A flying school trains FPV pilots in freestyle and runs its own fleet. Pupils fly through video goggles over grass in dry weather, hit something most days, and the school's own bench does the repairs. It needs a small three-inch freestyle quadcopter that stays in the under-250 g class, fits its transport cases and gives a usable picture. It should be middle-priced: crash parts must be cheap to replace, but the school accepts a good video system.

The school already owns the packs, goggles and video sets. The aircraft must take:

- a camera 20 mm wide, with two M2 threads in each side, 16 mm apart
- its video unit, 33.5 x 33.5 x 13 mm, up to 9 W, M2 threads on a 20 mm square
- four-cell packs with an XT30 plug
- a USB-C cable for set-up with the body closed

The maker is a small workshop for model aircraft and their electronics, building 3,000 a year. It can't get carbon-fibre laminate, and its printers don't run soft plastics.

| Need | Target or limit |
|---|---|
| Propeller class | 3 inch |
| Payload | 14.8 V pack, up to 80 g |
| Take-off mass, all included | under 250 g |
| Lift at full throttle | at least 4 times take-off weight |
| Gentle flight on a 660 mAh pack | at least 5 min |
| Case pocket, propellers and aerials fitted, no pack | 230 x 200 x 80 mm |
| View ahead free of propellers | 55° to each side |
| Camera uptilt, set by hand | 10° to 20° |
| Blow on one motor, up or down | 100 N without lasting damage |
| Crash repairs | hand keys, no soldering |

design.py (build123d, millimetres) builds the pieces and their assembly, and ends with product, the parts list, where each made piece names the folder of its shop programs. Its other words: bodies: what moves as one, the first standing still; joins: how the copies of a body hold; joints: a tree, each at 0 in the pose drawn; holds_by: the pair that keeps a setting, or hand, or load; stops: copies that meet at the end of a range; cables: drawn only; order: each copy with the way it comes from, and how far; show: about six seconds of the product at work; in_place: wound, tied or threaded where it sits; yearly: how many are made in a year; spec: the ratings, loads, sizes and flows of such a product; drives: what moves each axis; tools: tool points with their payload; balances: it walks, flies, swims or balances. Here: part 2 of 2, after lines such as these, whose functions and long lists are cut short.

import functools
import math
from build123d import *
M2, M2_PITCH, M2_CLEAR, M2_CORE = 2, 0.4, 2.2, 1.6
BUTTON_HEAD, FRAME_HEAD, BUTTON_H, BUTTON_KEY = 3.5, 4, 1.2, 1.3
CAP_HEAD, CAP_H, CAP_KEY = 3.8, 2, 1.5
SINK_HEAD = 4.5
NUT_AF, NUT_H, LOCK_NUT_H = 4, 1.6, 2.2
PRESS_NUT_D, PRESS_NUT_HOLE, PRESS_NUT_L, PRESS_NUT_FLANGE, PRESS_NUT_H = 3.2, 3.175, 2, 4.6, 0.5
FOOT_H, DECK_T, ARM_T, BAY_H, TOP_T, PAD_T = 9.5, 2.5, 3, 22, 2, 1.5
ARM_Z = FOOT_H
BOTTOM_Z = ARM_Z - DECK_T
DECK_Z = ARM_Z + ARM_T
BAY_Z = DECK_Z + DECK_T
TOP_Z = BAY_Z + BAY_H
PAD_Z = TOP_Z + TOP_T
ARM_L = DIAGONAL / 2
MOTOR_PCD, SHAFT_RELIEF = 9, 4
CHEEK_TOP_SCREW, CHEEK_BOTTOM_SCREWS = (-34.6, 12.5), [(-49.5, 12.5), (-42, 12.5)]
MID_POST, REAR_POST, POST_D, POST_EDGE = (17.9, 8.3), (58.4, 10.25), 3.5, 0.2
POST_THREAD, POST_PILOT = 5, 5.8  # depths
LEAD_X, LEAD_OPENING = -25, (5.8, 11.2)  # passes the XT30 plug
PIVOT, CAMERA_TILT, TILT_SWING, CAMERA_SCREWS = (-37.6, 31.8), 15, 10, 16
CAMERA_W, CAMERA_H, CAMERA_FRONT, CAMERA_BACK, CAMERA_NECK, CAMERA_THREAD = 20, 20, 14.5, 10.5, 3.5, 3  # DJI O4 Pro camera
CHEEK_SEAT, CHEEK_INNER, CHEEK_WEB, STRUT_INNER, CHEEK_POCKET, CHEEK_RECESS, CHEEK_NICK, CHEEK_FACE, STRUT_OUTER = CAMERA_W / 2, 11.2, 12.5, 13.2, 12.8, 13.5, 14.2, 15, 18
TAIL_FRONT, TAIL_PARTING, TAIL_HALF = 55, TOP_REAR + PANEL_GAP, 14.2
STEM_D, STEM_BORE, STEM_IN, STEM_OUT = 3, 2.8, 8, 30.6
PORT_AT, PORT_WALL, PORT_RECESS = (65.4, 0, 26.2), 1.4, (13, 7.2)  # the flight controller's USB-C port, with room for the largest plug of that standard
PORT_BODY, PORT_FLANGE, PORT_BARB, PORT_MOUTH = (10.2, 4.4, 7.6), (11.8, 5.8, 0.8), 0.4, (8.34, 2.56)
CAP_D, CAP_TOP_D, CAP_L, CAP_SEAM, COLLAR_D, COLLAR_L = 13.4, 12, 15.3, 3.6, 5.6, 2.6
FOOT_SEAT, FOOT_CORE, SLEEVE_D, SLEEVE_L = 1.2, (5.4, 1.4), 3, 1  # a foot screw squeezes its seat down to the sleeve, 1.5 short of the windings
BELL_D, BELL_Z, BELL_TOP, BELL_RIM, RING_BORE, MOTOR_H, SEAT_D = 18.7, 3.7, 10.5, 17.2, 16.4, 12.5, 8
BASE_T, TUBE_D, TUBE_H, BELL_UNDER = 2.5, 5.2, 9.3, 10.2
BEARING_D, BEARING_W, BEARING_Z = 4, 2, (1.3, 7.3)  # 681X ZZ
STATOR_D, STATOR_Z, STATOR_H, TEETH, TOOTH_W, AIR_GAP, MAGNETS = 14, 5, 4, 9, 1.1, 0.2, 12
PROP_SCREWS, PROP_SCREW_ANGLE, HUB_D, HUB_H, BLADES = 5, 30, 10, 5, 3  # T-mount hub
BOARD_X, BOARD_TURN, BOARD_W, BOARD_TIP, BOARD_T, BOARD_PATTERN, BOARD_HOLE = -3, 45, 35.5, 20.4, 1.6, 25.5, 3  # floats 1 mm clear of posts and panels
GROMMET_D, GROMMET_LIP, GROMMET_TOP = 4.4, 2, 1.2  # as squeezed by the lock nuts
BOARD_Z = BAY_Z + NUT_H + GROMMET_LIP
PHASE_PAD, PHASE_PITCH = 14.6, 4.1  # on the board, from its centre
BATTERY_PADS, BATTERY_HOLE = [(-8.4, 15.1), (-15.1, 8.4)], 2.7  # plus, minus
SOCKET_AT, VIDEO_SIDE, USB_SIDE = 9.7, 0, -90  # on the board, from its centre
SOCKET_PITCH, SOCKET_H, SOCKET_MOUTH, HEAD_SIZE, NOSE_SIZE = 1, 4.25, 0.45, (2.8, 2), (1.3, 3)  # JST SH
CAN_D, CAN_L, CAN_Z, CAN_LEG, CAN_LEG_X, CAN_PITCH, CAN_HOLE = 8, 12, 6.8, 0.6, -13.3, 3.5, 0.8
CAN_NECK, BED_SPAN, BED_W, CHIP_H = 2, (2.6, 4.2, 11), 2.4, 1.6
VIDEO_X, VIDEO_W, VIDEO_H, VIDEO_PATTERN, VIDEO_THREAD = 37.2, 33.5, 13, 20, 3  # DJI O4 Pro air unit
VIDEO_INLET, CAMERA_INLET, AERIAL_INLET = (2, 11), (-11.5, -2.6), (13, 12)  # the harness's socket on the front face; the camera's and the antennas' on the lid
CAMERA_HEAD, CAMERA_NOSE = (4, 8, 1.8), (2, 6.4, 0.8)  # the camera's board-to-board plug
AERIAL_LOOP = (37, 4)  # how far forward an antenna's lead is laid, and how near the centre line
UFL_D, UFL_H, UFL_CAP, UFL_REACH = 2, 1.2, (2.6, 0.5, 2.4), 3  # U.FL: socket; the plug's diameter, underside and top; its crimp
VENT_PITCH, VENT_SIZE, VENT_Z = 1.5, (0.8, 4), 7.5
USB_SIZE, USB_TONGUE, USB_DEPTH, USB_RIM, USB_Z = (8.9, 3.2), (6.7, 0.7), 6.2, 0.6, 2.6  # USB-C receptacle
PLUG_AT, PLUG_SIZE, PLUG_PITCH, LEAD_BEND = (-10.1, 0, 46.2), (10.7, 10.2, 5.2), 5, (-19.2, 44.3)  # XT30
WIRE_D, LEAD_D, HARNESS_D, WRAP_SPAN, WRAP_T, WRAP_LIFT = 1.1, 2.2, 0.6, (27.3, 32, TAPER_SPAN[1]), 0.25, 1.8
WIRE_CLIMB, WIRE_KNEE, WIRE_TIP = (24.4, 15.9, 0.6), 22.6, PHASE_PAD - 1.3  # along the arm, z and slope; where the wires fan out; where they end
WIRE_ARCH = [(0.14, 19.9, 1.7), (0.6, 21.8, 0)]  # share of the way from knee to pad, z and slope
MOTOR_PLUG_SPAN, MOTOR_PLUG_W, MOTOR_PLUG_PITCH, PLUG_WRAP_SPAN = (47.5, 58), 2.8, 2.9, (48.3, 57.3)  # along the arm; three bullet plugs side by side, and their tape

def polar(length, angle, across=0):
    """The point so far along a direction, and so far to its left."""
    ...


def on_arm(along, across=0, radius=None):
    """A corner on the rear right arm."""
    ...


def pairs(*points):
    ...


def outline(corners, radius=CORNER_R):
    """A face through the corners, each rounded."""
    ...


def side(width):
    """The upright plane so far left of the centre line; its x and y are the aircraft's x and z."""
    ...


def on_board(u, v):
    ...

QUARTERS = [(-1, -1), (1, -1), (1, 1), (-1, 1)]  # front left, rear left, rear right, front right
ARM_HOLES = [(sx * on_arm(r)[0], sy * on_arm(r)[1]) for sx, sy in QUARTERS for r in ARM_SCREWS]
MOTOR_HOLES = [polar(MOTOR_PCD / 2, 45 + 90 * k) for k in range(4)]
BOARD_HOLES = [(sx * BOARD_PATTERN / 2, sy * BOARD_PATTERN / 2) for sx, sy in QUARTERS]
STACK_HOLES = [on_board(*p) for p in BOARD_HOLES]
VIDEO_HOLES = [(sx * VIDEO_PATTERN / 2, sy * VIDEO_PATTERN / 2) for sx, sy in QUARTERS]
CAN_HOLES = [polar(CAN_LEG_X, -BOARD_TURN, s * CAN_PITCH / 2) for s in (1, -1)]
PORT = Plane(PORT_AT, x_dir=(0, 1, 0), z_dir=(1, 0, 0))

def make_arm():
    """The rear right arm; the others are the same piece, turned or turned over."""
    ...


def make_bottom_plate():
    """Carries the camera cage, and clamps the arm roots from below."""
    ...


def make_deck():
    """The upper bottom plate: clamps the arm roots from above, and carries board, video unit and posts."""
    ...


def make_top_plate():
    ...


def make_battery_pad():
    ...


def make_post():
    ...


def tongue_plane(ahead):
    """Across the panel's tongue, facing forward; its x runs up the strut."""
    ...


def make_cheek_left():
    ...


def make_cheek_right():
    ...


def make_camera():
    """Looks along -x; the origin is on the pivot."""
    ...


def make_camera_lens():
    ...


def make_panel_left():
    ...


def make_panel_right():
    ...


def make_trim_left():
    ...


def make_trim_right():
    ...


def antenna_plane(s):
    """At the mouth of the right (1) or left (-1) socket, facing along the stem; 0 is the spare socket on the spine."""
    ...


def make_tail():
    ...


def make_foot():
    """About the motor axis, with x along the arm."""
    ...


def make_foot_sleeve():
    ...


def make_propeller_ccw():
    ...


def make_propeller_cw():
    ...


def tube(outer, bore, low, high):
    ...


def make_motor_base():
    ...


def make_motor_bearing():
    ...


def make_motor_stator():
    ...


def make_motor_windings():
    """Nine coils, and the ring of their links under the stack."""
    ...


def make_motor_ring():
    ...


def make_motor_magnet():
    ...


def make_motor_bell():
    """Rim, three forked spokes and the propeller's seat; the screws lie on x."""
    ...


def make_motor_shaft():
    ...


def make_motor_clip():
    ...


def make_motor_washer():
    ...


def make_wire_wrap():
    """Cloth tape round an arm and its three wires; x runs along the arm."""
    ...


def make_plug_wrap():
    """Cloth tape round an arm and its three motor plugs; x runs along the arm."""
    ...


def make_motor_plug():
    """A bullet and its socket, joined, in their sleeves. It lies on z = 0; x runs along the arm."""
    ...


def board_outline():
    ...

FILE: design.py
def make_board():
    with BuildPart() as board:
        with BuildSketch():
            add(board_outline())
            for places, d in ((BOARD_HOLES, BOARD_HOLE), (BATTERY_PADS, BATTERY_HOLE), (CAN_HOLES, CAN_HOLE)):
                with Locations(*places):
                    Circle(d / 2, mode=Mode.SUBTRACT)
        extrude(amount=BOARD_T)
    return board.part


def make_grommet():
    with BuildPart() as grommet:
        add(tube(GROMMET_D, M2, 0, GROMMET_LIP + BOARD_T + GROMMET_TOP))
        add(tube(GROMMET_D + 1, BOARD_HOLE, GROMMET_LIP, GROMMET_LIP + BOARD_T), mode=Mode.SUBTRACT)
    return grommet.part


def make_capacitor():
    """Lies over the board, its legs bent down into it; the origin is between them, on the board."""
    bend = 1.2
    with BuildPart() as can:
        with BuildSketch(Plane.YZ.offset(CAN_NECK)):
            with Locations((0, CAN_Z)):
                Circle(CAN_D / 2)
        extrude(amount=CAN_L)
        fillet(can.edges().filter_by(GeomType.CIRCLE), 0.6)
        for y in (CAN_PITCH / 2, -CAN_PITCH / 2):
            with BuildLine():
                FilletPolyline((0, y, -BOARD_T - 0.5), (0, y, CAN_Z), (CAN_NECK + 0.5, y, CAN_Z), radius=bend)
            with BuildSketch(Plane((0, y, -BOARD_T - 0.5))):
                Circle(CAN_LEG / 2)
            sweep()
    return can.part


def make_capacitor_bed():
    """A bead of silicone between the can and the board, which runs on over the controller chip."""
    start, step, end = BED_SPAN
    with BuildPart() as bed:
        with BuildSketch(Plane.XZ):
            Polygon((start, 0), (step, 0), (step, CHIP_H), (end, CHIP_H), (end, CAN_Z), (start, CAN_Z), align=None)
        extrude(amount=BED_W / 2, both=True)
        with BuildSketch(Plane.YZ):
            with Locations((0, CAN_Z)):
                Circle(CAN_D / 2)
        extrude(amount=CAN_L, mode=Mode.SUBTRACT)
    return bed.part


def make_video_unit():
    half = VIDEO_W / 2
    with BuildPart() as unit:
        with BuildSketch():
            RectangleRounded(VIDEO_W, VIDEO_W, 2.5)
        extrude(amount=VIDEO_H)
        chamfer(unit.faces().sort_by(Axis.Z)[-1].edges(), 1)
        with BuildSketch(side(-half)):  # cooling fins underneath
            with GridLocations(2.2, 0, 7, 1):
                Rectangle(1.1, 1.4)
        extrude(amount=VIDEO_W - 4, mode=Mode.SUBTRACT)
        with BuildSketch():  # the lower case is drawn in at the corners
            with GridLocations(VIDEO_W, VIDEO_W, 2, 2):
                RectangleRounded(5.4, 5.4, 1)
        extrude(amount=4, mode=Mode.SUBTRACT)
        with BuildSketch(side(half)):
            with Locations(*[(12.6 - k * VENT_PITCH, VENT_Z) for k in range(14)]):
                SlotOverall(VENT_SIZE[1], VENT_SIZE[0], rotation=90)
            with Locations((-10.6, USB_Z), (10.6, USB_Z)):
                Rectangle(2.4, 2.2)
        extrude(amount=-1, mode=Mode.SUBTRACT)
        with BuildSketch(side(half)):
            with Locations((0, USB_Z)):
                RectangleRounded(USB_SIZE[0] + 0.8, USB_SIZE[1] + 0.6, 1.6)
        extrude(amount=-USB_RIM, mode=Mode.SUBTRACT)
        with BuildSketch(side(half - USB_RIM)):
            with Locations((0, USB_Z)):
                RectangleRounded(*USB_SIZE, 1.3)
                Rectangle(*USB_TONGUE, mode=Mode.SUBTRACT)
        extrude(amount=USB_RIM - USB_DEPTH, mode=Mode.SUBTRACT)
        with BuildSketch(side(-half)):
            with Locations(*[(12.3 - k * (VENT_PITCH + 0.1), VENT_Z + 0.5) for k in (0, 1, *range(7, 16))]):
                SlotOverall(VENT_SIZE[1], VENT_SIZE[0], rotation=90)
            with Locations((0, 3.6)):  # memory card
                Rectangle(11.6, 1.3)
            with Locations((7, 8.7)):  # bind button
                SlotOverall(2.2, 1.2)
            with Locations((3.8, 8.7)):  # lamp
                Circle(0.4)
            with Locations((-10.6, USB_Z), (10.6, USB_Z)):
                Rectangle(2.4, 2.2)
        extrude(amount=1, mode=Mode.SUBTRACT)
        with BuildSketch(Plane.YZ.offset(-half)):  # JST SH socket of the harness
            with Locations(VIDEO_INLET):
                Rectangle(6 * SOCKET_PITCH + 0.5, NOSE_SIZE[0] + 0.1)
        extrude(amount=NOSE_SIZE[1] + 0.1, mode=Mode.SUBTRACT)
        with BuildSketch(Plane.XY.offset(VIDEO_H)):
            with Locations(CAMERA_INLET):
                add(camera_nose(0.05))
        extrude(amount=-CAMERA_NOSE[2] - 0.1, mode=Mode.SUBTRACT)
        with BuildSketch(Plane.XY.offset(VIDEO_H)):
            with Locations(*pairs(AERIAL_INLET)):
                Circle(UFL_D / 2)
        extrude(amount=UFL_H)
        with Locations(*VIDEO_HOLES):
            Cylinder(M2 / 2, 2 * VIDEO_THREAD, mode=Mode.SUBTRACT)
    return unit.part


def camera_nose(play=0):
    """One corner is cut off as a key."""
    x, y = CAMERA_NOSE[0] / 2 + play, CAMERA_NOSE[1] / 2 + play
    return outline([(-x, -y), (x, -y), (x, y - 0.8), (x - 0.8, y), (-x, y)], 0)


def make_camera_plug():
    """The origin is on the video unit's lid; the cable leaves along -x."""
    with BuildPart() as plug:
        with BuildSketch():
            RectangleRounded(*CAMERA_HEAD[:2], 0.5)
        extrude(amount=CAMERA_HEAD[2])
        with BuildSketch():
            add(camera_nose())
        extrude(amount=-CAMERA_NOSE[2])
    return plug.part


def make_antenna_plug():
    """The origin is on the video unit's lid; the lead leaves along -x."""
    diameter, low, high = UFL_CAP
    with BuildPart() as plug:
        with BuildSketch(Plane.XY.offset(low)):
            Circle(diameter / 2)
            Rectangle(UFL_REACH, 1.5, align=(Align.MAX, Align.CENTER))
        extrude(amount=high - low)
        Cylinder(UFL_D / 2 - 0.01, 2 * UFL_H, mode=Mode.SUBTRACT)
    return plug.part


def make_usb_port():
    """Snaps into a wall from outside. The origin is on that wall; the plug comes along -z."""
    (width, height, length), (*flange, lip) = PORT_BODY, PORT_FLANGE
    with BuildPart() as port:
        with BuildSketch():
            RectangleRounded(*flange, 2.4)
        extrude(amount=lip)
        with BuildSketch():
            RectangleRounded(width, height, 1.8)
        extrude(amount=-length)
        for depth, barb in ((PORT_WALL, PORT_BARB), (PORT_WALL + 2, -0.1)):
            with BuildSketch(Plane.XY.offset(-depth)):
                RectangleRounded(width + 2 * barb, height + 2 * barb, 1.8 + barb)
        loft()
        with BuildSketch(Plane.XY.offset(lip)):
            RectangleRounded(*PORT_MOUTH, 1.2)
            Rectangle(*USB_TONGUE, mode=Mode.SUBTRACT)
        extrude(amount=-USB_DEPTH, mode=Mode.SUBTRACT)
    return port.part


def make_usb_socket():
    with BuildPart() as socket:
        with BuildSketch(side(VIDEO_W / 2)):
            with Locations((0, USB_Z)):
                RectangleRounded(USB_SIZE[0] + 0.8, USB_SIZE[1] + 0.6, 1.6)
                RectangleRounded(*USB_SIZE, 1.3, mode=Mode.SUBTRACT)
        extrude(amount=-USB_RIM)
    return socket.part


def make_antenna():
    """Along z from the mouth of its socket."""
    base, top = STEM_OUT, STEM_OUT + CAP_L
    with BuildPart() as antenna:
        with BuildSketch(Plane.XZ):
            Polygon((0, -STEM_IN), (STEM_BORE / 2 - 0.05, -STEM_IN), (STEM_D / 2, 0.5 - STEM_IN), (STEM_D / 2, base - COLLAR_L), (COLLAR_D / 2, base - COLLAR_L), (COLLAR_D / 2, base - 0.5), (COLLAR_D / 2 + 0.5, base),
                    (CAP_D / 2 - 0.5, base), (CAP_D / 2 - 0.2, base + 0.3), (CAP_D / 2, base + CAP_SEAM - 0.15), (CAP_D / 2 - 0.2, base + CAP_SEAM), (CAP_D / 2, base + CAP_SEAM + 0.15),
                    (CAP_TOP_D / 2, top - 0.5), (CAP_TOP_D / 2 - 0.5, top), (0, top), align=None)
        revolve(axis=Axis.Z)
        for k in range(4):  # flutes
            with BuildSketch(Plane.YZ.rotated((0, 0, 25 + 90 * k)).offset(CAP_TOP_D / 2 - 0.35)):
                with Locations((0, top)):
                    SlotOverall(18, 1.2, rotation=90)
            extrude(amount=2, mode=Mode.SUBTRACT)
    return antenna.part


def make_harness_plug(ways):
    """JST SH housing. The origin is on the socket's mouth; the ways lie along x and the wires leave along z."""
    with BuildPart() as plug:
        with BuildSketch():
            RectangleRounded((ways + 2) * SOCKET_PITCH, HEAD_SIZE[0], 0.3)
        extrude(amount=HEAD_SIZE[1])
        with BuildSketch():
            Rectangle(ways * SOCKET_PITCH + 0.4, NOSE_SIZE[0])
        extrude(amount=-NOSE_SIZE[1])
        chamfer(plug.faces().sort_by(Axis.Z)[0].edges(), 0.3)
    return plug.part


def make_socket(ways):
    """Upright JST SH header. The origin is on its mouth."""
    with BuildPart() as socket:
        with BuildSketch():
            Rectangle((ways + 2) * SOCKET_PITCH, HEAD_SIZE[0] + 0.1)
        extrude(amount=-SOCKET_H)
        with BuildSketch():
            Rectangle(ways * SOCKET_PITCH + 0.5, NOSE_SIZE[0] + 0.1)
        extrude(amount=-NOSE_SIZE[1] - 0.1, mode=Mode.SUBTRACT)
    return socket.part


def make_plug():
    """XT30 male housing; the leads enter at x = 0. The square side (+y) is plus and takes the red lead; the bevelled side is minus."""
    length, width, height = PLUG_SIZE
    def section(less):
        y, z = width / 2 - less, height / 2 - less
        return outline([(y, -z), (y, z), (0.9 - y, z), (-y, z - 0.9), (-y, 0.9 - z), (0.9 - y, -z)], 0.2)
    with BuildPart() as plug:
        with BuildSketch(Plane.YZ):
            add(section(0.15))
        extrude(amount=2.4)
        with BuildSketch(Plane.YZ.offset(2.4)):
            add(section(0))
        extrude(amount=length - 2.4)
        with BuildSketch(Plane.YZ.offset(length)):
            add(section(0.6))
        extrude(amount=-6, mode=Mode.SUBTRACT)
        with BuildSketch(Plane.YZ):
            with GridLocations(PLUG_PITCH, 0, 2, 1):
                Circle(1)
        extrude(amount=length, mode=Mode.SUBTRACT)
    return plug.part


def make_plug_pin():
    with BuildPart() as pin:
        with BuildSketch(Plane.YZ):
            Circle(1)
        extrude(amount=PLUG_SIZE[0] - 1)
        fillet(pin.edges().sort_by(Axis.X)[-1], 0.6)
    return pin.part


# ================================================================ fasteners: the origin is on the face that bears, the shank points to -z
def screw(profile, length, top, key):
    with BuildPart() as body:
        with BuildSketch(Plane.XZ):
            add(outline([(0, -length), (M2 / 2 - 0.2, -length), (M2 / 2, 0.2 - length), *profile, (0, top)], 0))
        revolve(axis=Axis.Z)
        with BuildSketch(Plane.XY.offset(top)):
            RegularPolygon(key / 2, 6, major_radius=False)
        extrude(amount=-0.9, mode=Mode.SUBTRACT)
    return body.part


def make_button_screw(length, head=BUTTON_HEAD):
    return screw([(M2 / 2, 0), (head / 2, 0), (head / 2, BUTTON_H, 0.85)], length, BUTTON_H, BUTTON_KEY)


def make_cap_screw(length):
    return screw([(M2 / 2, 0), (CAP_HEAD / 2, 0), (CAP_HEAD / 2, CAP_H, 0.25)], length, CAP_H, CAP_KEY)


def make_sunk_screw(length):
    return screw([(M2 / 2, (M2 - SINK_HEAD) / 2), (SINK_HEAD / 2, 0)], length, 0, BUTTON_KEY)


def make_nut():
    with BuildPart() as nut:
        with BuildSketch():
            RegularPolygon(NUT_AF / 2, 6, major_radius=False)
            Circle(M2 / 2, mode=Mode.SUBTRACT)
        extrude(amount=NUT_H)
    return nut.part


def make_lock_nut():
    body = make_nut()
    with BuildPart() as nut:
        add(body)
        add(tube(NUT_AF - 0.2, M2, NUT_H, LOCK_NUT_H))
        chamfer(nut.edges().group_by(Axis.Z)[-1].sort_by(SortBy.RADIUS)[-1], 0.3)
    return nut.part


def make_press_nut():
    with BuildPart() as nut:
        add(tube(PRESS_NUT_FLANGE, M2, 0, PRESS_NUT_H))
        add(tube(PRESS_NUT_D, M2, -PRESS_NUT_L, 0))
        chamfer(nut.edges().group_by(Axis.Z)[0].sort_by(SortBy.RADIUS)[-1], 0.2)
    return nut.part


# ================================================================ places
ROTORS = ["front left", "rear left", "rear right", "front right"]
HEADINGS = [math.degrees(math.atan2(sy * on_arm(1)[1], sx * on_arm(1)[0])) for sx, sy in QUARTERS]
MOTOR_AT = [polar(ARM_L, a) for a in HEADINGS]
SPIN = [1, -1, 1, -1]  # 1 is anticlockwise from above: the blades sweep outward at nose and tail
BLADE_AT = [0, 60, -60, 0]
TIPS = [Location((x, y, 0), (0, 0, a)) for (x, y), a in zip(MOTOR_AT, HEADINGS)]
STATORS = [Pos(0, 0, DECK_Z) * tip for tip in TIPS]
BELLS = [Location((x, y, DECK_Z), (0, 0, a + s * PROP_SCREW_ANGLE)) for (x, y), a, s in zip(MOTOR_AT, BLADE_AT, SPIN)]
HUBS = [Location((x, y, DECK_Z + MOTOR_H), (0, 0, a)) for (x, y), a in zip(MOTOR_AT, BLADE_AT)]
CAMERA = Location((PIVOT[0], 0, PIVOT[1]), (0, CAMERA_TILT, 0))
CAMERA_SEATS = [CAMERA * Location((0, s * CHEEK_POCKET, z), (-90 * s, 0, 0)) for s in (-1, 1) for z in (0, -CAMERA_SCREWS)]

VIDEO_FRONT = VIDEO_X - VIDEO_W / 2
VIDEO_PLUG, USB_PLUG = [Location((*on_board(*polar(SOCKET_AT + SOCKET_MOUTH, a)), BOARD_Z + BOARD_T + SOCKET_H), (0, 0, BOARD_TURN + a + 90)) for a in (VIDEO_SIDE, USB_SIDE)]
UNIT_PLUG = Plane((VIDEO_FRONT, VIDEO_INLET[0], BAY_Z + VIDEO_INLET[1]), x_dir=(0, 1, 0), z_dir=(-1, 0, 0)).location
LID_Z = BAY_Z + VIDEO_H
CAMERA_PLUG, *ANTENNA_PLUGS = [Pos(VIDEO_X + x, y, LID_Z) for x, y in (CAMERA_INLET, *pairs(AERIAL_INLET))]


def from_below(x, y, z):
    return Location((x, y, z), (180, 0, 0))


if __name__ == "__main__":
    arm, foot, post, wrap, antenna, grommet, nut, press_nut, pin = make_arm(), make_foot(), make_post(), make_wire_wrap(), make_antenna(), make_grommet(), make_nut(), make_press_nut(), make_plug_pin()
    base, bearing, stator, windings, ring, magnet = make_motor_base(), make_motor_bearing(), make_motor_stator(), make_motor_windings(), make_motor_ring(), make_motor_magnet()
    bell, shaft, clip, washer, ccw, cw = make_motor_bell(), make_motor_shaft(), make_motor_clip(), make_motor_washer(), make_propeller_ccw(), make_propeller_cw()
    short_screw, post_screw, long_screw, arm_screw = make_button_screw(5, FRAME_HEAD), make_button_screw(6, FRAME_HEAD), make_button_screw(7), make_button_screw(8, FRAME_HEAD)
    motor_screw, camera_screw, stack_screw, lock_nut, video_plug = make_button_screw(5), make_cap_screw(5), make_sunk_screw(12), make_lock_nut(), make_harness_plug(6)
    sleeve, antenna_plug, motor_plug, plug_wrap = make_foot_sleeve(), make_antenna_plug(), make_motor_plug(), make_plug_wrap()
    assembly = Compound(children=[
        Pos(0, 0, DECK_Z) * make_deck(),  # Deck-1
        Pos(0, 0, BOTTOM_Z) * make_bottom_plate(),  # Bottom plate-1
        Pos(0, 0, TOP_Z) * make_top_plate(),  # Top plate-1
        Pos(0, 0, PAD_Z) * make_battery_pad(),  # Battery pad-1
        Location((0, 0, ARM_Z), (0, 0, 180)) * arm,  # Arm-1
        Location((0, 0, DECK_Z), (180, 0, 0)) * arm,  # Arm-2
        Location((0, 0, ARM_Z)) * arm,  # Arm-3
        Location((0, 0, DECK_Z), (0, 180, 0)) * arm,  # Arm-4
        *[tip * foot for tip in TIPS],  # Foot
        *[Pos(x, y, BAY_Z) * post for x, y in pairs(MID_POST, REAR_POST)],  # Post
        Pos() * make_cheek_left(),  # Left cheek-1
        Pos() * make_cheek_right(),  # Right cheek-1
        Pos() * make_panel_left(),  # Left panel-1
        Pos() * make_panel_right(),  # Right panel-1
        Pos() * make_trim_left(),  # Left trim-1
        Pos() * make_trim_right(),  # Right trim-1
        Pos() * make_tail(),  # Tail mount-1
        *[place * base for place in STATORS],  # Motor base
        *[place * Pos(0, 0, z) * bearing for place in STATORS for z in BEARING_Z],  # Motor bearing
        *[place * stator for place in STATORS],  # Motor stator
        *[place * windings for place in STATORS],  # Motor windings
        *[place * ring for place in BELLS],  # Motor ring
        *[place * Rot(0, 0, k * 360 / MAGNETS) * magnet for place in BELLS for k in range(MAGNETS)],  # Motor magnet
        *[place * bell for place in BELLS],  # Motor bell
        *[place * shaft for place in BELLS],  # Motor shaft
        *[place * clip for place in BELLS],  # Motor clip
        *[place * washer for place in BELLS],  # Motor washer
        *[place * ccw for place in HUBS[0::2]],  # Propeller CCW
        *[place * cw for place in HUBS[1::2]],  # Propeller CW
        *[Location((0, 0, ARM_Z), (0, 0, a)) * wrap for a in HEADINGS],  # Wire wrap
        *[Location((0, 0, DECK_Z), (0, 0, a)) * Pos(0, s * MOTOR_PLUG_PITCH, 0) * motor_plug for a in HEADINGS for s in (-1, 0, 1)],  # Motor plug
        *[Location((0, 0, ARM_Z), (0, 0, a)) * plug_wrap for a in HEADINGS],  # Plug wrap
        Location((BOARD_X, 0, BOARD_Z), (0, 0, BOARD_TURN)) * make_board(),  # Main board-1
        Pos(BOARD_X + CAN_LEG_X, 0, BOARD_Z + BOARD_T) * make_capacitor(),  # Capacitor-1
        Pos(BOARD_X + CAN_LEG_X, 0, BOARD_Z + BOARD_T) * make_capacitor_bed(),  # Capacitor bed-1
        VIDEO_PLUG * make_socket(6),  # Video socket-1
        USB_PLUG * make_socket(4),  # USB header-1
        *[Pos(x, y, BOARD_Z - GROMMET_LIP) * grommet for x, y in STACK_HOLES],  # Grommet
        Pos(*PLUG_AT) * make_plug(),  # Battery plug-1
        *[Pos(*PLUG_AT) * Pos(0, s * PLUG_PITCH / 2) * pin for s in (1, -1)],  # Plug pin
        CAMERA * make_camera(),  # Camera-1
        CAMERA * make_camera_lens(),  # Camera lens-1
        Pos(VIDEO_X, 0, BAY_Z) * make_video_unit(),  # Video unit-1
        Pos(VIDEO_X, 0, BAY_Z) * make_usb_socket(),  # Video USB socket-1
        *[place * video_plug for place in (VIDEO_PLUG, UNIT_PLUG)],  # Video plug
        USB_PLUG * make_harness_plug(4),  # USB plug-1
        PORT.location * make_usb_port(),  # USB port-1
        CAMERA_PLUG * make_camera_plug(),  # Camera plug-1
        *[antenna_plane(s).location * antenna for s in (1, -1)],  # Antenna
        *[place * antenna_plug for place in ANTENNA_PLUGS],  # Antenna plug
        *[Pos(x, y, BAY_Z) * press_nut for x, y in ARM_HOLES],  # Press nut
        *[from_below(x, y, BOTTOM_Z) * arm_screw for x, y in ARM_HOLES],  # Arm screw
        *[from_below(x, y, DECK_Z) * stack_screw for x, y in STACK_HOLES],  # Stack screw
        *[Pos(x, y, BAY_Z) * nut for x, y in STACK_HOLES],  # Stack nut
        *[Pos(x, y, BOARD_Z + BOARD_T + GROMMET_TOP) * lock_nut for x, y in STACK_HOLES],  # Lock nut
        *[from_below(x, y, DECK_Z) * post_screw for x, y in pairs(MID_POST, REAR_POST)],  # Post screw
        *[Pos(x, y, PAD_Z) * post_screw for x, y in pairs(MID_POST, REAR_POST)],  # Post screw
        *[from_below(x, y, BOTTOM_Z) * short_screw for x, y in pairs(*CHEEK_BOTTOM_SCREWS)],  # Cheek screw
        *[Pos(x, y, PAD_Z) * short_screw for x, y in pairs(CHEEK_TOP_SCREW)],  # Cheek screw
        *[from_below(VIDEO_X + x, y, DECK_Z) * short_screw for x, y in VIDEO_HOLES],  # Video screw
        *[tip * from_below(x, y, ARM_Z) * motor_screw for tip in TIPS for x, y in MOTOR_HOLES[0::2]],  # Motor screw
        *[tip * from_below(x, y, ARM_Z) * sleeve for tip in TIPS for x, y in MOTOR_HOLES[1::2]],  # Foot sleeve
        *[tip * from_below(x, y, ARM_Z - SLEEVE_L) * post_screw for tip in TIPS for x, y in MOTOR_HOLES[1::2]],  # Foot screw
        *[place * Pos(s * PROP_SCREWS / 2, 0, MOTOR_H + HUB_H) * long_screw for place in BELLS for s in (1, -1)],  # Propeller screw
        *[seat * camera_screw for seat in CAMERA_SEATS],  # Camera screw
    ])


# ================================================================ product
def copies(name, first, last=None):
    return [f"{name}-{k}" for k in range(first, (last or first) + 1)]


def share(name, k, each=1):
    """The copies that belong to rotor k."""
    return copies(name, k * each + 1, (k + 1) * each)


def thread(start, end, male=False):
    return {"male": male, "d": M2, "pitch": M2_PITCH, "from": list(start), "to": list(end)}


def locking(length, head=BUTTON_HEAD, kind="button head"):
    """The patch is nylon because liquid thread lock crazes polycarbonate."""
    return {"bought": f"{kind} socket screw M2x{length}, head {head}, with nylon locking patch", "material": "stainless steel 304", "finish": "stainless steel", "threads": [thread((0, 0, 0), (0, 0, -length), True)]}


def made(folder, material, finish, **more):
    return {"folder": folder, "material": material, "finish": finish, **more}


def motor_part(material, finish, grams, **more):
    return {"bought": "brushless outrunner motor 1404, 4500 KV, 14.8 V 13.4 A, shaft 1.5", "material": material, "finish": finish, "grams": grams, **more}


def stator_parts(k):
    return [*share("Motor base", k), *share("Motor bearing", k, 2), *share("Motor stator", k), *share("Motor windings", k)]


def rotor_parts(k):
    return [*share("Motor ring", k), *share("Motor magnet", k, MAGNETS), *share("Motor bell", k), *share("Motor shaft", k), *share("Motor clip", k), *share("Motor washer", k)]


SOCKETS = ["Video socket-1", "USB header-1"]
PROPELLERS = ["Propeller CCW-1", "Propeller CW-1", "Propeller CCW-2", "Propeller CW-2"]
LAMINATE, CARBON, TEAL, BLACK = "phenolic laminate", "#343437 plastic", "#00c8be plastic", "black plastic"
UP, DOWN, AFT = [0, 0, 1], [0, 0, -1], [1, 0, 0]
CAMERA_NAME, VIDEO_NAME, PLUG_NAME = "FPV camera DJI O4 Pro, 1/1.3 inch", "video transmitter DJI O4 Pro air unit, 7.4 to 26.4 V 9 W", "battery plug XT30 male, 30 A"


def wire(d, finish, *points):
    """points: place and direction, on the frame unless a body is named first."""
    return {"d": d, "finish": finish, "through": [[p[0], list(p[1]), list(p[2])] if len(p) == 3 else ["frame", list(p[0]), list(p[1])] for p in points]}


def phase_wires(k, phase):
    """From the windings of motor k to a plug on its arm, and from there under the wrap and the panel, onto its pad."""
    heading, edge = HEADINGS[k], 180 + 90 * k
    lying, board_top = DECK_Z + WIRE_D / 2 + 0.05, BOARD_Z + BOARD_T + WIRE_D / 2
    def along(r, z, rise=0, pitch=WIRE_D + 0.05):
        return (*polar(r, heading, phase * pitch), z), (*polar(-1, heading), rise)
    knee, tip = Vector(along(WIRE_KNEE, 0)[0]), Vector(on_board(*polar(WIRE_TIP, edge, phase * PHASE_PITCH)))
    def over(part, z, rise):
        place, onto = knee + (tip - knee) * part, (tip - knee).normalized()
        return (place.X, place.Y, z), (onto.X, onto.Y, rise)
    inner, outer = [along(r, DECK_Z + MOTOR_PLUG_W / 2, 0, MOTOR_PLUG_PITCH) for r in MOTOR_PLUG_SPAN]
    return [wire(WIRE_D, DARK, along(ARM_L - 5, DECK_Z + BELL_Z - 0.4, -0.6), along(ARM_L - 12, lying), outer),
            wire(WIRE_D, DARK, inner, along(WRAP_SPAN[2], lying), along(WRAP_SPAN[1], lying),
                 along(WRAP_SPAN[0], lying + WRAP_LIFT, 0.25), along(*WIRE_CLIMB), *[over(*point) for point in WIRE_ARCH], over(1, board_top, -0.6))]


def battery_lead(s, finish):
    x, y = on_board(*BATTERY_PADS[s < 0])
    across = s * PLUG_PITCH / 2
    return wire(LEAD_D, finish, ((x, y, BOARD_Z + BOARD_T), UP), ((LEAD_X - 0.4, across, TOP_Z - 1), UP), ((LEAD_BEND[0], across, LEAD_BEND[1]), (1, 0, 0.45)), ((PLUG_AT[0], across, PLUG_AT[2]), (1, 0, 0)))


def antenna_lead(s):
    """Out of the tail mount and in a loop over the video unit, which is slack enough to lift the mount off its posts."""
    end, plug = antenna_plane(s).offset(-STEM_IN), ANTENNA_PLUGS[s < 0].position
    z, (x, inner) = LID_Z + (UFL_CAP[1] + UFL_CAP[2]) / 2, AERIAL_LOOP
    r = (AERIAL_INLET[1] - inner) / 2
    return wire(WIRE_D, GREY, (tuple(end.origin), tuple(-end.z_dir)), ((TAIL_FRONT, s * inner, z), (-1, 0, 0)), ((x + r, s * inner, z), (-1, 0, 0)), ((x, s * (inner + r), z), (0, s, 0)),
                ((x + r, plug.Y, z), (1, 0, 0)), ((plug.X - UFL_REACH, plug.Y, z), (1, 0, 0)))


def harness(plug, colours, crest, *run):
    """Flat wires from a plug on the board, over a crest and aft; run: places, with the direction there."""
    wires = []
    for k, colour in enumerate(colours):
        across = ((len(colours) - 1) / 2 - k) * SOCKET_PITCH
        start = (plug * Pos(across, 0, HEAD_SIZE[1])).position
        points = [((x, y + across, z), way) for (x, y, z), way in run]
        heading = (points[0][0][0] - start.X, points[0][0][1] - start.Y, 0)
        wires.append(wire(HARNESS_D, colour, (tuple(start), UP), ((crest[0], crest[1] + across, crest[2]), heading), *points))
    return wires


RED, DARK, WHITE, GREY, BROWN, YELLOW, GREEN = (f"{shade} rubber" for shade in ("#c8202c", "black", "#e8e8e8", "#8c8c8c", "#7a4a28", "#e6c628", "#2c8c3c"))
CAMERA_TAIL = CAMERA * Pos(CAMERA_BACK, -7, -4)

product = {
    "name": "Three-inch freestyle FPV quadcopter",
    "yearly": 3000,
    "pieces": {
        "Deck": made("deck", "FR4", CARBON),
        "Bottom plate": made("bottom_plate", "FR4", CARBON),
        "Top plate": made("top_plate", LAMINATE, "#4a4a4e plastic"),
        "Arm": made("arm", "aluminium 7075-T6", "black anodised"),
        "Battery pad": made("battery_pad", "rubber EPDM", "#3c3c3e rubber"),
        "Foot": made("foot", "TPU", TEAL),
        "Post": made("post", "aluminium 7075-T6", "black anodised", threads=[thread((0, 0, 0), (0, 0, POST_THREAD)), thread((0, 0, BAY_H), (0, 0, BAY_H - POST_THREAD))]),
        "Left cheek": made("cheek_left", "aluminium 7075-T6", "black anodised"),
        "Right cheek": made("cheek_right", "aluminium 7075-T6", "black anodised"),
        "Left panel": made("panel_left", "TPU", TEAL),
        "Right panel": made("panel_right", "TPU", TEAL),
        "Left trim": made("trim_left", "ASA", "#cfd0d2 plastic"),
        "Right trim": made("trim_right", "ASA", "#cfd0d2 plastic"),
        "Tail mount": made("tail", "TPU", TEAL),
        "Main board": made("board", "FR4", BLACK),
        **{f"Propeller {hand}": {"bought": f"three-blade propeller 3 x 3 inch, {hand}, balanced, T-mount for a 1.5 shaft", "material": "PC", "finish": "#77777a plastic"} for hand in ("CCW", "CW")},
        "Motor base": motor_part("aluminium 7075", "black anodised", 0.8, threads=[thread((x, y, 0), (x, y, BASE_T)) for x, y in MOTOR_HOLES]),
        "Motor bearing": motor_part("bearing steel", "steel", 0.13),
        "Motor stator": motor_part("silicon steel", "steel", 2.1),
        "Motor windings": motor_part("copper", "copper", 1.7),
        "Motor ring": motor_part("steel", "#2a2a2c paint", 2.2),
        "Motor magnet": motor_part("neodymium magnet", "nickel", 0.1),
        "Motor bell": motor_part("aluminium 7075", "#0a9c8c paint", 0.7, threads=[thread((s * PROP_SCREWS / 2, 0, MOTOR_H), (s * PROP_SCREWS / 2, 0, BELL_UNDER)) for s in (1, -1)]),
        "Motor shaft": motor_part("hardened steel", "steel", 0.22),
        "Motor clip": motor_part("spring steel", "blackened steel", 0.01),
        "Motor washer": motor_part("brass", "brass", 0.005),
        "Wire wrap": {"bought": "adhesive cloth tape, 15 mm", "material": "fabric", "finish": "#242426 fabric"},
        "Motor plug": {"bought": "bullet plug and socket 2 mm, 20 A, with insulating sleeves", "material": "brass", "finish": "black rubber", "grams": 0.4},
        "Plug wrap": {"bought": "adhesive cloth tape, 9 mm", "material": "fabric", "finish": "#242426 fabric"},
        "Capacitor": {"bought": "electrolytic capacitor 330uF 25V low ESR, 8 x 12", "material": "aluminium", "finish": BLACK, "grams": 1},
        "Capacitor bed": {"bought": "neutral-cure silicone adhesive", "material": "silicone", "finish": "#e8e8e8 rubber"},
        "Grommet": {"bought": "silicone damping grommet M2, for a 3 mm hole", "material": "silicone", "finish": "black rubber"},
        "Battery plug": {"bought": PLUG_NAME, "material": "PA6", "finish": "#e2b648 plastic", "grams": 0.5},
        "Plug pin": {"bought": PLUG_NAME, "material": "brass", "finish": "gold", "grams": 0.25},
        "Camera": {"bought": CAMERA_NAME, "material": "aluminium", "finish": "#29292b paint", "grams": 15,
                   "threads": [thread((0, s * CAMERA_W / 2, z), (0, s * (CAMERA_W / 2 - CAMERA_THREAD), z)) for s in (1, -1) for z in (0, -CAMERA_SCREWS)]},
        "Camera lens": {"bought": CAMERA_NAME, "material": "glass", "finish": "#45454c plastic", "grams": 0.5},
        "Video unit": {"bought": VIDEO_NAME, "material": "aluminium", "finish": "#2e2e30 paint", "grams": 16.5, "threads": [thread((x, y, 0), (x, y, VIDEO_THREAD)) for x, y in VIDEO_HOLES]},
        "Video USB socket": {"bought": VIDEO_NAME, "material": "stainless steel", "finish": "stainless steel", "grams": 0.04},
        "Video socket": {"bought": "board header JST SH BM06B, 6 ways", "material": "PA6", "finish": "#efe6cf plastic", "grams": 0.1},
        "USB header": {"bought": "board header JST SH BM04B, 4 ways", "material": "PA6", "finish": "#efe6cf plastic", "grams": 0.08},
        "Video plug": {"bought": "cable plug JST SH, 6 ways", "material": "PA6", "finish": "white plastic", "grams": 0.05},
        "USB plug": {"bought": "cable plug JST SH, 4 ways", "material": "PA6", "finish": "white plastic", "grams": 0.04},
        "USB port": {"bought": "snap-in panel socket USB-C with its CC resistors and four leads, 5 V", "material": "PA6", "finish": BLACK, "grams": 0.6},
        "Camera plug": {"bought": "board-to-board plug of the camera's coaxial cable", "material": "PA6", "finish": BLACK, "grams": 0.1},
        "Antenna plug": {"bought": "coaxial cable plug U.FL", "material": "brass", "finish": "gold", "grams": 0.05},
        "Foot sleeve": {"bought": "spacer sleeve for M2, 3 x 2.1 x 1", "material": "brass", "finish": "nickel"},
        "Antenna": {"bought": "video antenna 5.8 GHz on a stiff coaxial stem, U.FL lead", "material": "ABS", "finish": "#29292b plastic", "grams": 2.1},
        "Press nut": {"bought": "knurled press nut M2 for laminate", "material": "steel", "finish": "blackened steel", "threads": [thread((0, 0, -PRESS_NUT_L), (0, 0, PRESS_NUT_H))]},
        "Arm screw": locking(8, FRAME_HEAD), "Post screw": locking(6, FRAME_HEAD), "Cheek screw": locking(5, FRAME_HEAD), "Video screw": locking(5, FRAME_HEAD),
        "Motor screw": locking(5), "Foot screw": locking(6, FRAME_HEAD), "Propeller screw": locking(7), "Camera screw": locking(5, CAP_HEAD, "cap head"),
        "Stack screw": {"bought": "ISO10642 M2x12", "finish": "blackened steel"},
        "Stack nut": {"bought": "ISO4032 M2"},
        "Lock nut": {"bought": "ISO10511 M2"},  # sold to that pattern, though the standard starts at M3
    },
    "bodies": {
        "frame": ["Deck-1"],
        **{f"{name} rotor": [*rotor_parts(k), PROPELLERS[k], *share("Propeller screw", k, 2)] for k, name in enumerate(ROTORS)},
        "camera": ["Camera-1", "Camera lens-1", *copies("Camera screw", 1, 4)],
    },
    "joins": [
        *[[nut, "Deck-1", "press"] for nut in copies("Press nut", 1, 8)],
        ["Right panel-1", "Post-1", "press"], ["Left panel-1", "Post-2", "press"],
        *[[copy, "Tail mount-1", "press"] for copy in ("Post-3", "Post-4", "Antenna-1", "Antenna-2")],
        ["Battery pad-1", "Top plate-1", "glue"],
        ["USB port-1", "Tail mount-1", "snap"],
        *[[plug, "Video unit-1", "press"] for plug in copies("Antenna plug", 1, 2)],
        *[["Capacitor bed-1", copy, "glue"] for copy in ("Main board-1", "Capacitor-1")],
        *[[copy, "Main board-1", "solder"] for copy in ("Capacitor-1", *SOCKETS)],
        *[[f"Wire wrap-{k}", f"Arm-{k}", "glue"] for k in range(1, 5)],
        *[[f"Plug wrap-{k}", f"Arm-{k}", "glue"] for k in range(1, 5)],
        *[[plug, f"Plug wrap-{k + 1}", "glue"] for k in range(4) for plug in share("Motor plug", k, 3)],
    ],
    "joints": [
        *[{"name": name, "type": "hinge", "on": "frame", "moves": f"{name} rotor", "at": [*MOTOR_AT[k], DECK_Z + BEARING_Z[1]], "axis": [0, 0, SPIN[k]]} for k, name in enumerate(ROTORS)],
        {"name": "camera tilt", "type": "hinge", "on": "frame", "moves": "camera", "at": [PIVOT[0], 0, PIVOT[1]], "axis": [0, 1, 0], "range": [-TILT_SWING, TILT_SWING], "holds_by": ["Camera screw-2", "Left cheek-1"]},
    ],

    "stops": [{"joint": "camera tilt", "at": s * TILT_SWING, "between": ["Camera screw-2", "Left cheek-1"]} for s in (1, -1)],
    # 2.1 mN m an ampere: 28 mN m at the peak of 13.4 A, which the motor gives up to 40,000 rpm on 14.8 V.
    # In still air a propeller takes that at about 32,000 rpm and lifts 3.4 N; it runs up to the motor's speed only in fast flight. Hover is at about 13,500 rpm.
    "drives": [{"joint": name, "by": [*share("Motor stator", k), *share("Motor ring", k)], "rated": 0.018, "peak": 0.028, "speed": 240000, "brake": False} for k, name in enumerate(ROTORS)],
    # The payload is the pilot's pack, held on the pad by a strap that passes under the top plate through the panels' notches; both are left off
    "tools": [{"on": "Battery pad-1", "at": [5, 0, PAD_Z + PAD_T], "payload_kg": 0.08}],
    "balances": True,
    # Pack rail, 14.8 V (17.4 V full): four-cell pack, XT30 plug, red and black leads, the board's shunt; the capacitor lies across it.
    #   It feeds the four speed controllers on the board (60 A switches, copper laid for the motors), each of which drives its motor (13.4 A peak) by three wires along the arm, each with a 20 A plug,
    #   and the video unit (0.6 A) by the six-wire harness, which also carries its serial data and brings the pilot's control signal (SBUS) from its radio link.
    # 5 V rail, from the board's 2 A step-down converter, or from the USB port in the tail by its four-wire lead: the 3.3 V regulator (0.2 A), and pads for an optional receiver, which is not fitted.
    # 3.3 V rail, from that 0.5 A regulator: flight controller, gyro, current amplifier and the speed controllers' logic.
    # The camera takes its supply from the video unit by the coaxial cable; each antenna has its own lead from that unit.
    # The motors have no encoders or brakes. They stop on the radio's disarm switch, on loss of the link or when a blade is held; pulling the plug cuts everything.
    "cables": [
        *[part for k in range(4) for phase in (-1, 0, 1) for part in phase_wires(k, phase)],
        battery_lead(1, RED), battery_lead(-1, DARK), antenna_lead(1), antenna_lead(-1),
        *harness(VIDEO_PLUG, [RED, DARK, WHITE, GREY, BROWN, YELLOW], (9, 4.8, 30.5), (tuple((UNIT_PLUG * Pos(0, 0, HEAD_SIZE[1])).position), AFT)),
        *harness(USB_PLUG, [RED, WHITE, GREEN, DARK], (9.5, -4.8, 32), ((20, 0, 32), AFT), ((VIDEO_X + VIDEO_W / 2 - 2, 0, 30.5), AFT), ((PORT_AT[0] - PORT_BODY[2], 0, PORT_AT[2]), AFT)),
        wire(1.4, DARK, ("camera", tuple(CAMERA_TAIL.position), (1, -0.2, -0.1)), ((-17, -12, 27.5), (1, -0.2, 0.2)), ((-4.5, -9.5, 30), (1, 0.8, 0)), ((5, -2.2, 28.6), (1, 0.1, 0)),
             (tuple((CAMERA_PLUG * Pos(-CAMERA_HEAD[0] / 2, 0, CAMERA_HEAD[2] / 2)).position), AFT)),
    ],
    "order": [
        {"put": ["Deck-1"]},
        {"put": copies("Press nut", 1, 8), "from": UP, "travel": 6},
        {"put": copies("Stack screw", 1, 4), "from": DOWN, "travel": 15},
        {"put": copies("Stack nut", 1, 4), "from": UP, "travel": 12},
        *[{"put": [arm], "from": DOWN, "travel": 10} for arm in copies("Arm", 1, 4)],
        {"put": ["Bottom plate-1"], "from": DOWN, "travel": 10},
        {"put": copies("Arm screw", 1, 8), "from": DOWN, "travel": 12},
        *[{"put": stator_parts(k) + rotor_parts(k), "from": UP, "travel": 20} for k in range(4)],
        {"put": copies("Motor screw", 1, 8), "from": DOWN, "travel": 10},
        {"put": copies("Foot", 1, 4), "from": DOWN, "travel": 10},
        {"put": copies("Foot sleeve", 1, 8), "from": DOWN, "travel": 15},
        {"put": copies("Foot screw", 1, 8), "from": DOWN, "travel": 15},
        {"group": "board", "steps": [{"put": ["Main board-1"]}, *[{"put": parts, "from": UP, "travel": 8} for parts in (SOCKETS, ["Capacitor-1"], copies("Grommet", 1, 4))]]},
        {"put": ["@board"], "from": UP, "travel": 15},
        {"put": copies("Lock nut", 1, 4), "from": UP, "travel": 20},
        {"put": ["Capacitor bed-1"], "in_place": "poured"},
        *[{"put": [f"Motor plug-{3 * k + n}" for k in range(4)], "from": UP, "travel": 10} for n in (1, 2, 3)],
        {"put": [*copies("Wire wrap", 1, 4), *copies("Plug wrap", 1, 4)], "in_place": "wound"},
        {"put": ["Video unit-1", "Video USB socket-1"], "from": UP, "travel": 20},
        {"put": copies("Video screw", 1, 4), "from": DOWN, "travel": 10},
        {"put": ["Video plug-1"], "from": UP, "travel": 6},
        {"put": ["Video plug-2"], "from": [-1, 0, 0], "travel": 4},
        {"put": copies("Post", 1, 4), "from": UP, "travel": 25},
        {"put": copies("Post screw", 1, 4), "from": DOWN, "travel": 15},
        {"group": "tail", "steps": [{"put": ["Tail mount-1"]}, {"put": ["USB port-1"], "from": AFT, "travel": 12},
                                    *[{"put": [f"Antenna-{k}"], "from": list(antenna_plane(s).z_dir), "travel": 15} for k, s in ((1, 1), (2, -1))]]},
        {"put": ["@tail"], "from": UP, "travel": 30},
        {"put": ["USB plug-1", *copies("Antenna plug", 1, 2)], "from": UP, "travel": 6},
        {"put": ["Left trim-1", "Right trim-1"], "from": UP, "travel": 15},
        {"put": ["Left panel-1", "Right panel-1"], "from": UP, "travel": 35},
        {"group": "cage", "steps": [{"put": ["Camera-1", "Camera lens-1"]}, {"put": ["Left cheek-1"], "from": [0, -1, 0], "travel": 10}, {"put": ["Right cheek-1"], "from": [0, 1, 0], "travel": 10},
                                    {"put": copies("Camera screw", 1, 2), "from": [0, -1, 0], "travel": 10}, {"put": copies("Camera screw", 3, 4), "from": [0, 1, 0], "travel": 10}]},
        {"put": ["@cage"], "from": list(tongue_plane(0).z_dir), "travel": 40},
        {"put": copies("Cheek screw", 1, 4), "from": DOWN, "travel": 10},
        {"put": ["Camera plug-1"], "from": UP, "travel": 6},
        {"put": ["Top plate-1"], "from": UP, "travel": 15},
        {"put": [*copies("Post screw", 5, 8), *copies("Cheek screw", 5, 6)], "from": UP, "travel": 10},
        {"put": ["Battery pad-1"], "from": UP, "travel": 10},
        {"put": ["Battery plug-1", *copies("Plug pin", 1, 2)], "from": UP, "travel": 10},
        {"put": PROPELLERS, "from": UP, "travel": 10},
        {"put": copies("Propeller screw", 1, 8), "from": UP, "travel": 10},
    ],
    "show": [
        {"move": {"camera tilt": TILT_SWING}, "seconds": 0.8},
        {"move": {"camera tilt": -TILT_SWING}, "seconds": 0.8},
        {"move": {"camera tilt": 0}, "seconds": 0.5},
        {"move": {name: 360 for name in ROTORS}, "seconds": 1.2},
        {"move": {name: 3600 for name in ROTORS}, "seconds": 3, "steady": True},
    ],
    "spec": {"grams": 180, "volts": 14.8, "mates": [["Video unit-1", f"holes {VIDEO_PATTERN}"], ["Arm-1", f"PCD {MOTOR_PCD}"]],
             "loads": [{"on": arm, "newtons": 3.5, "way": UP, "at": [*at, DECK_Z]} for arm, at in zip(copies("Arm", 1, 4), MOTOR_AT)]},
}
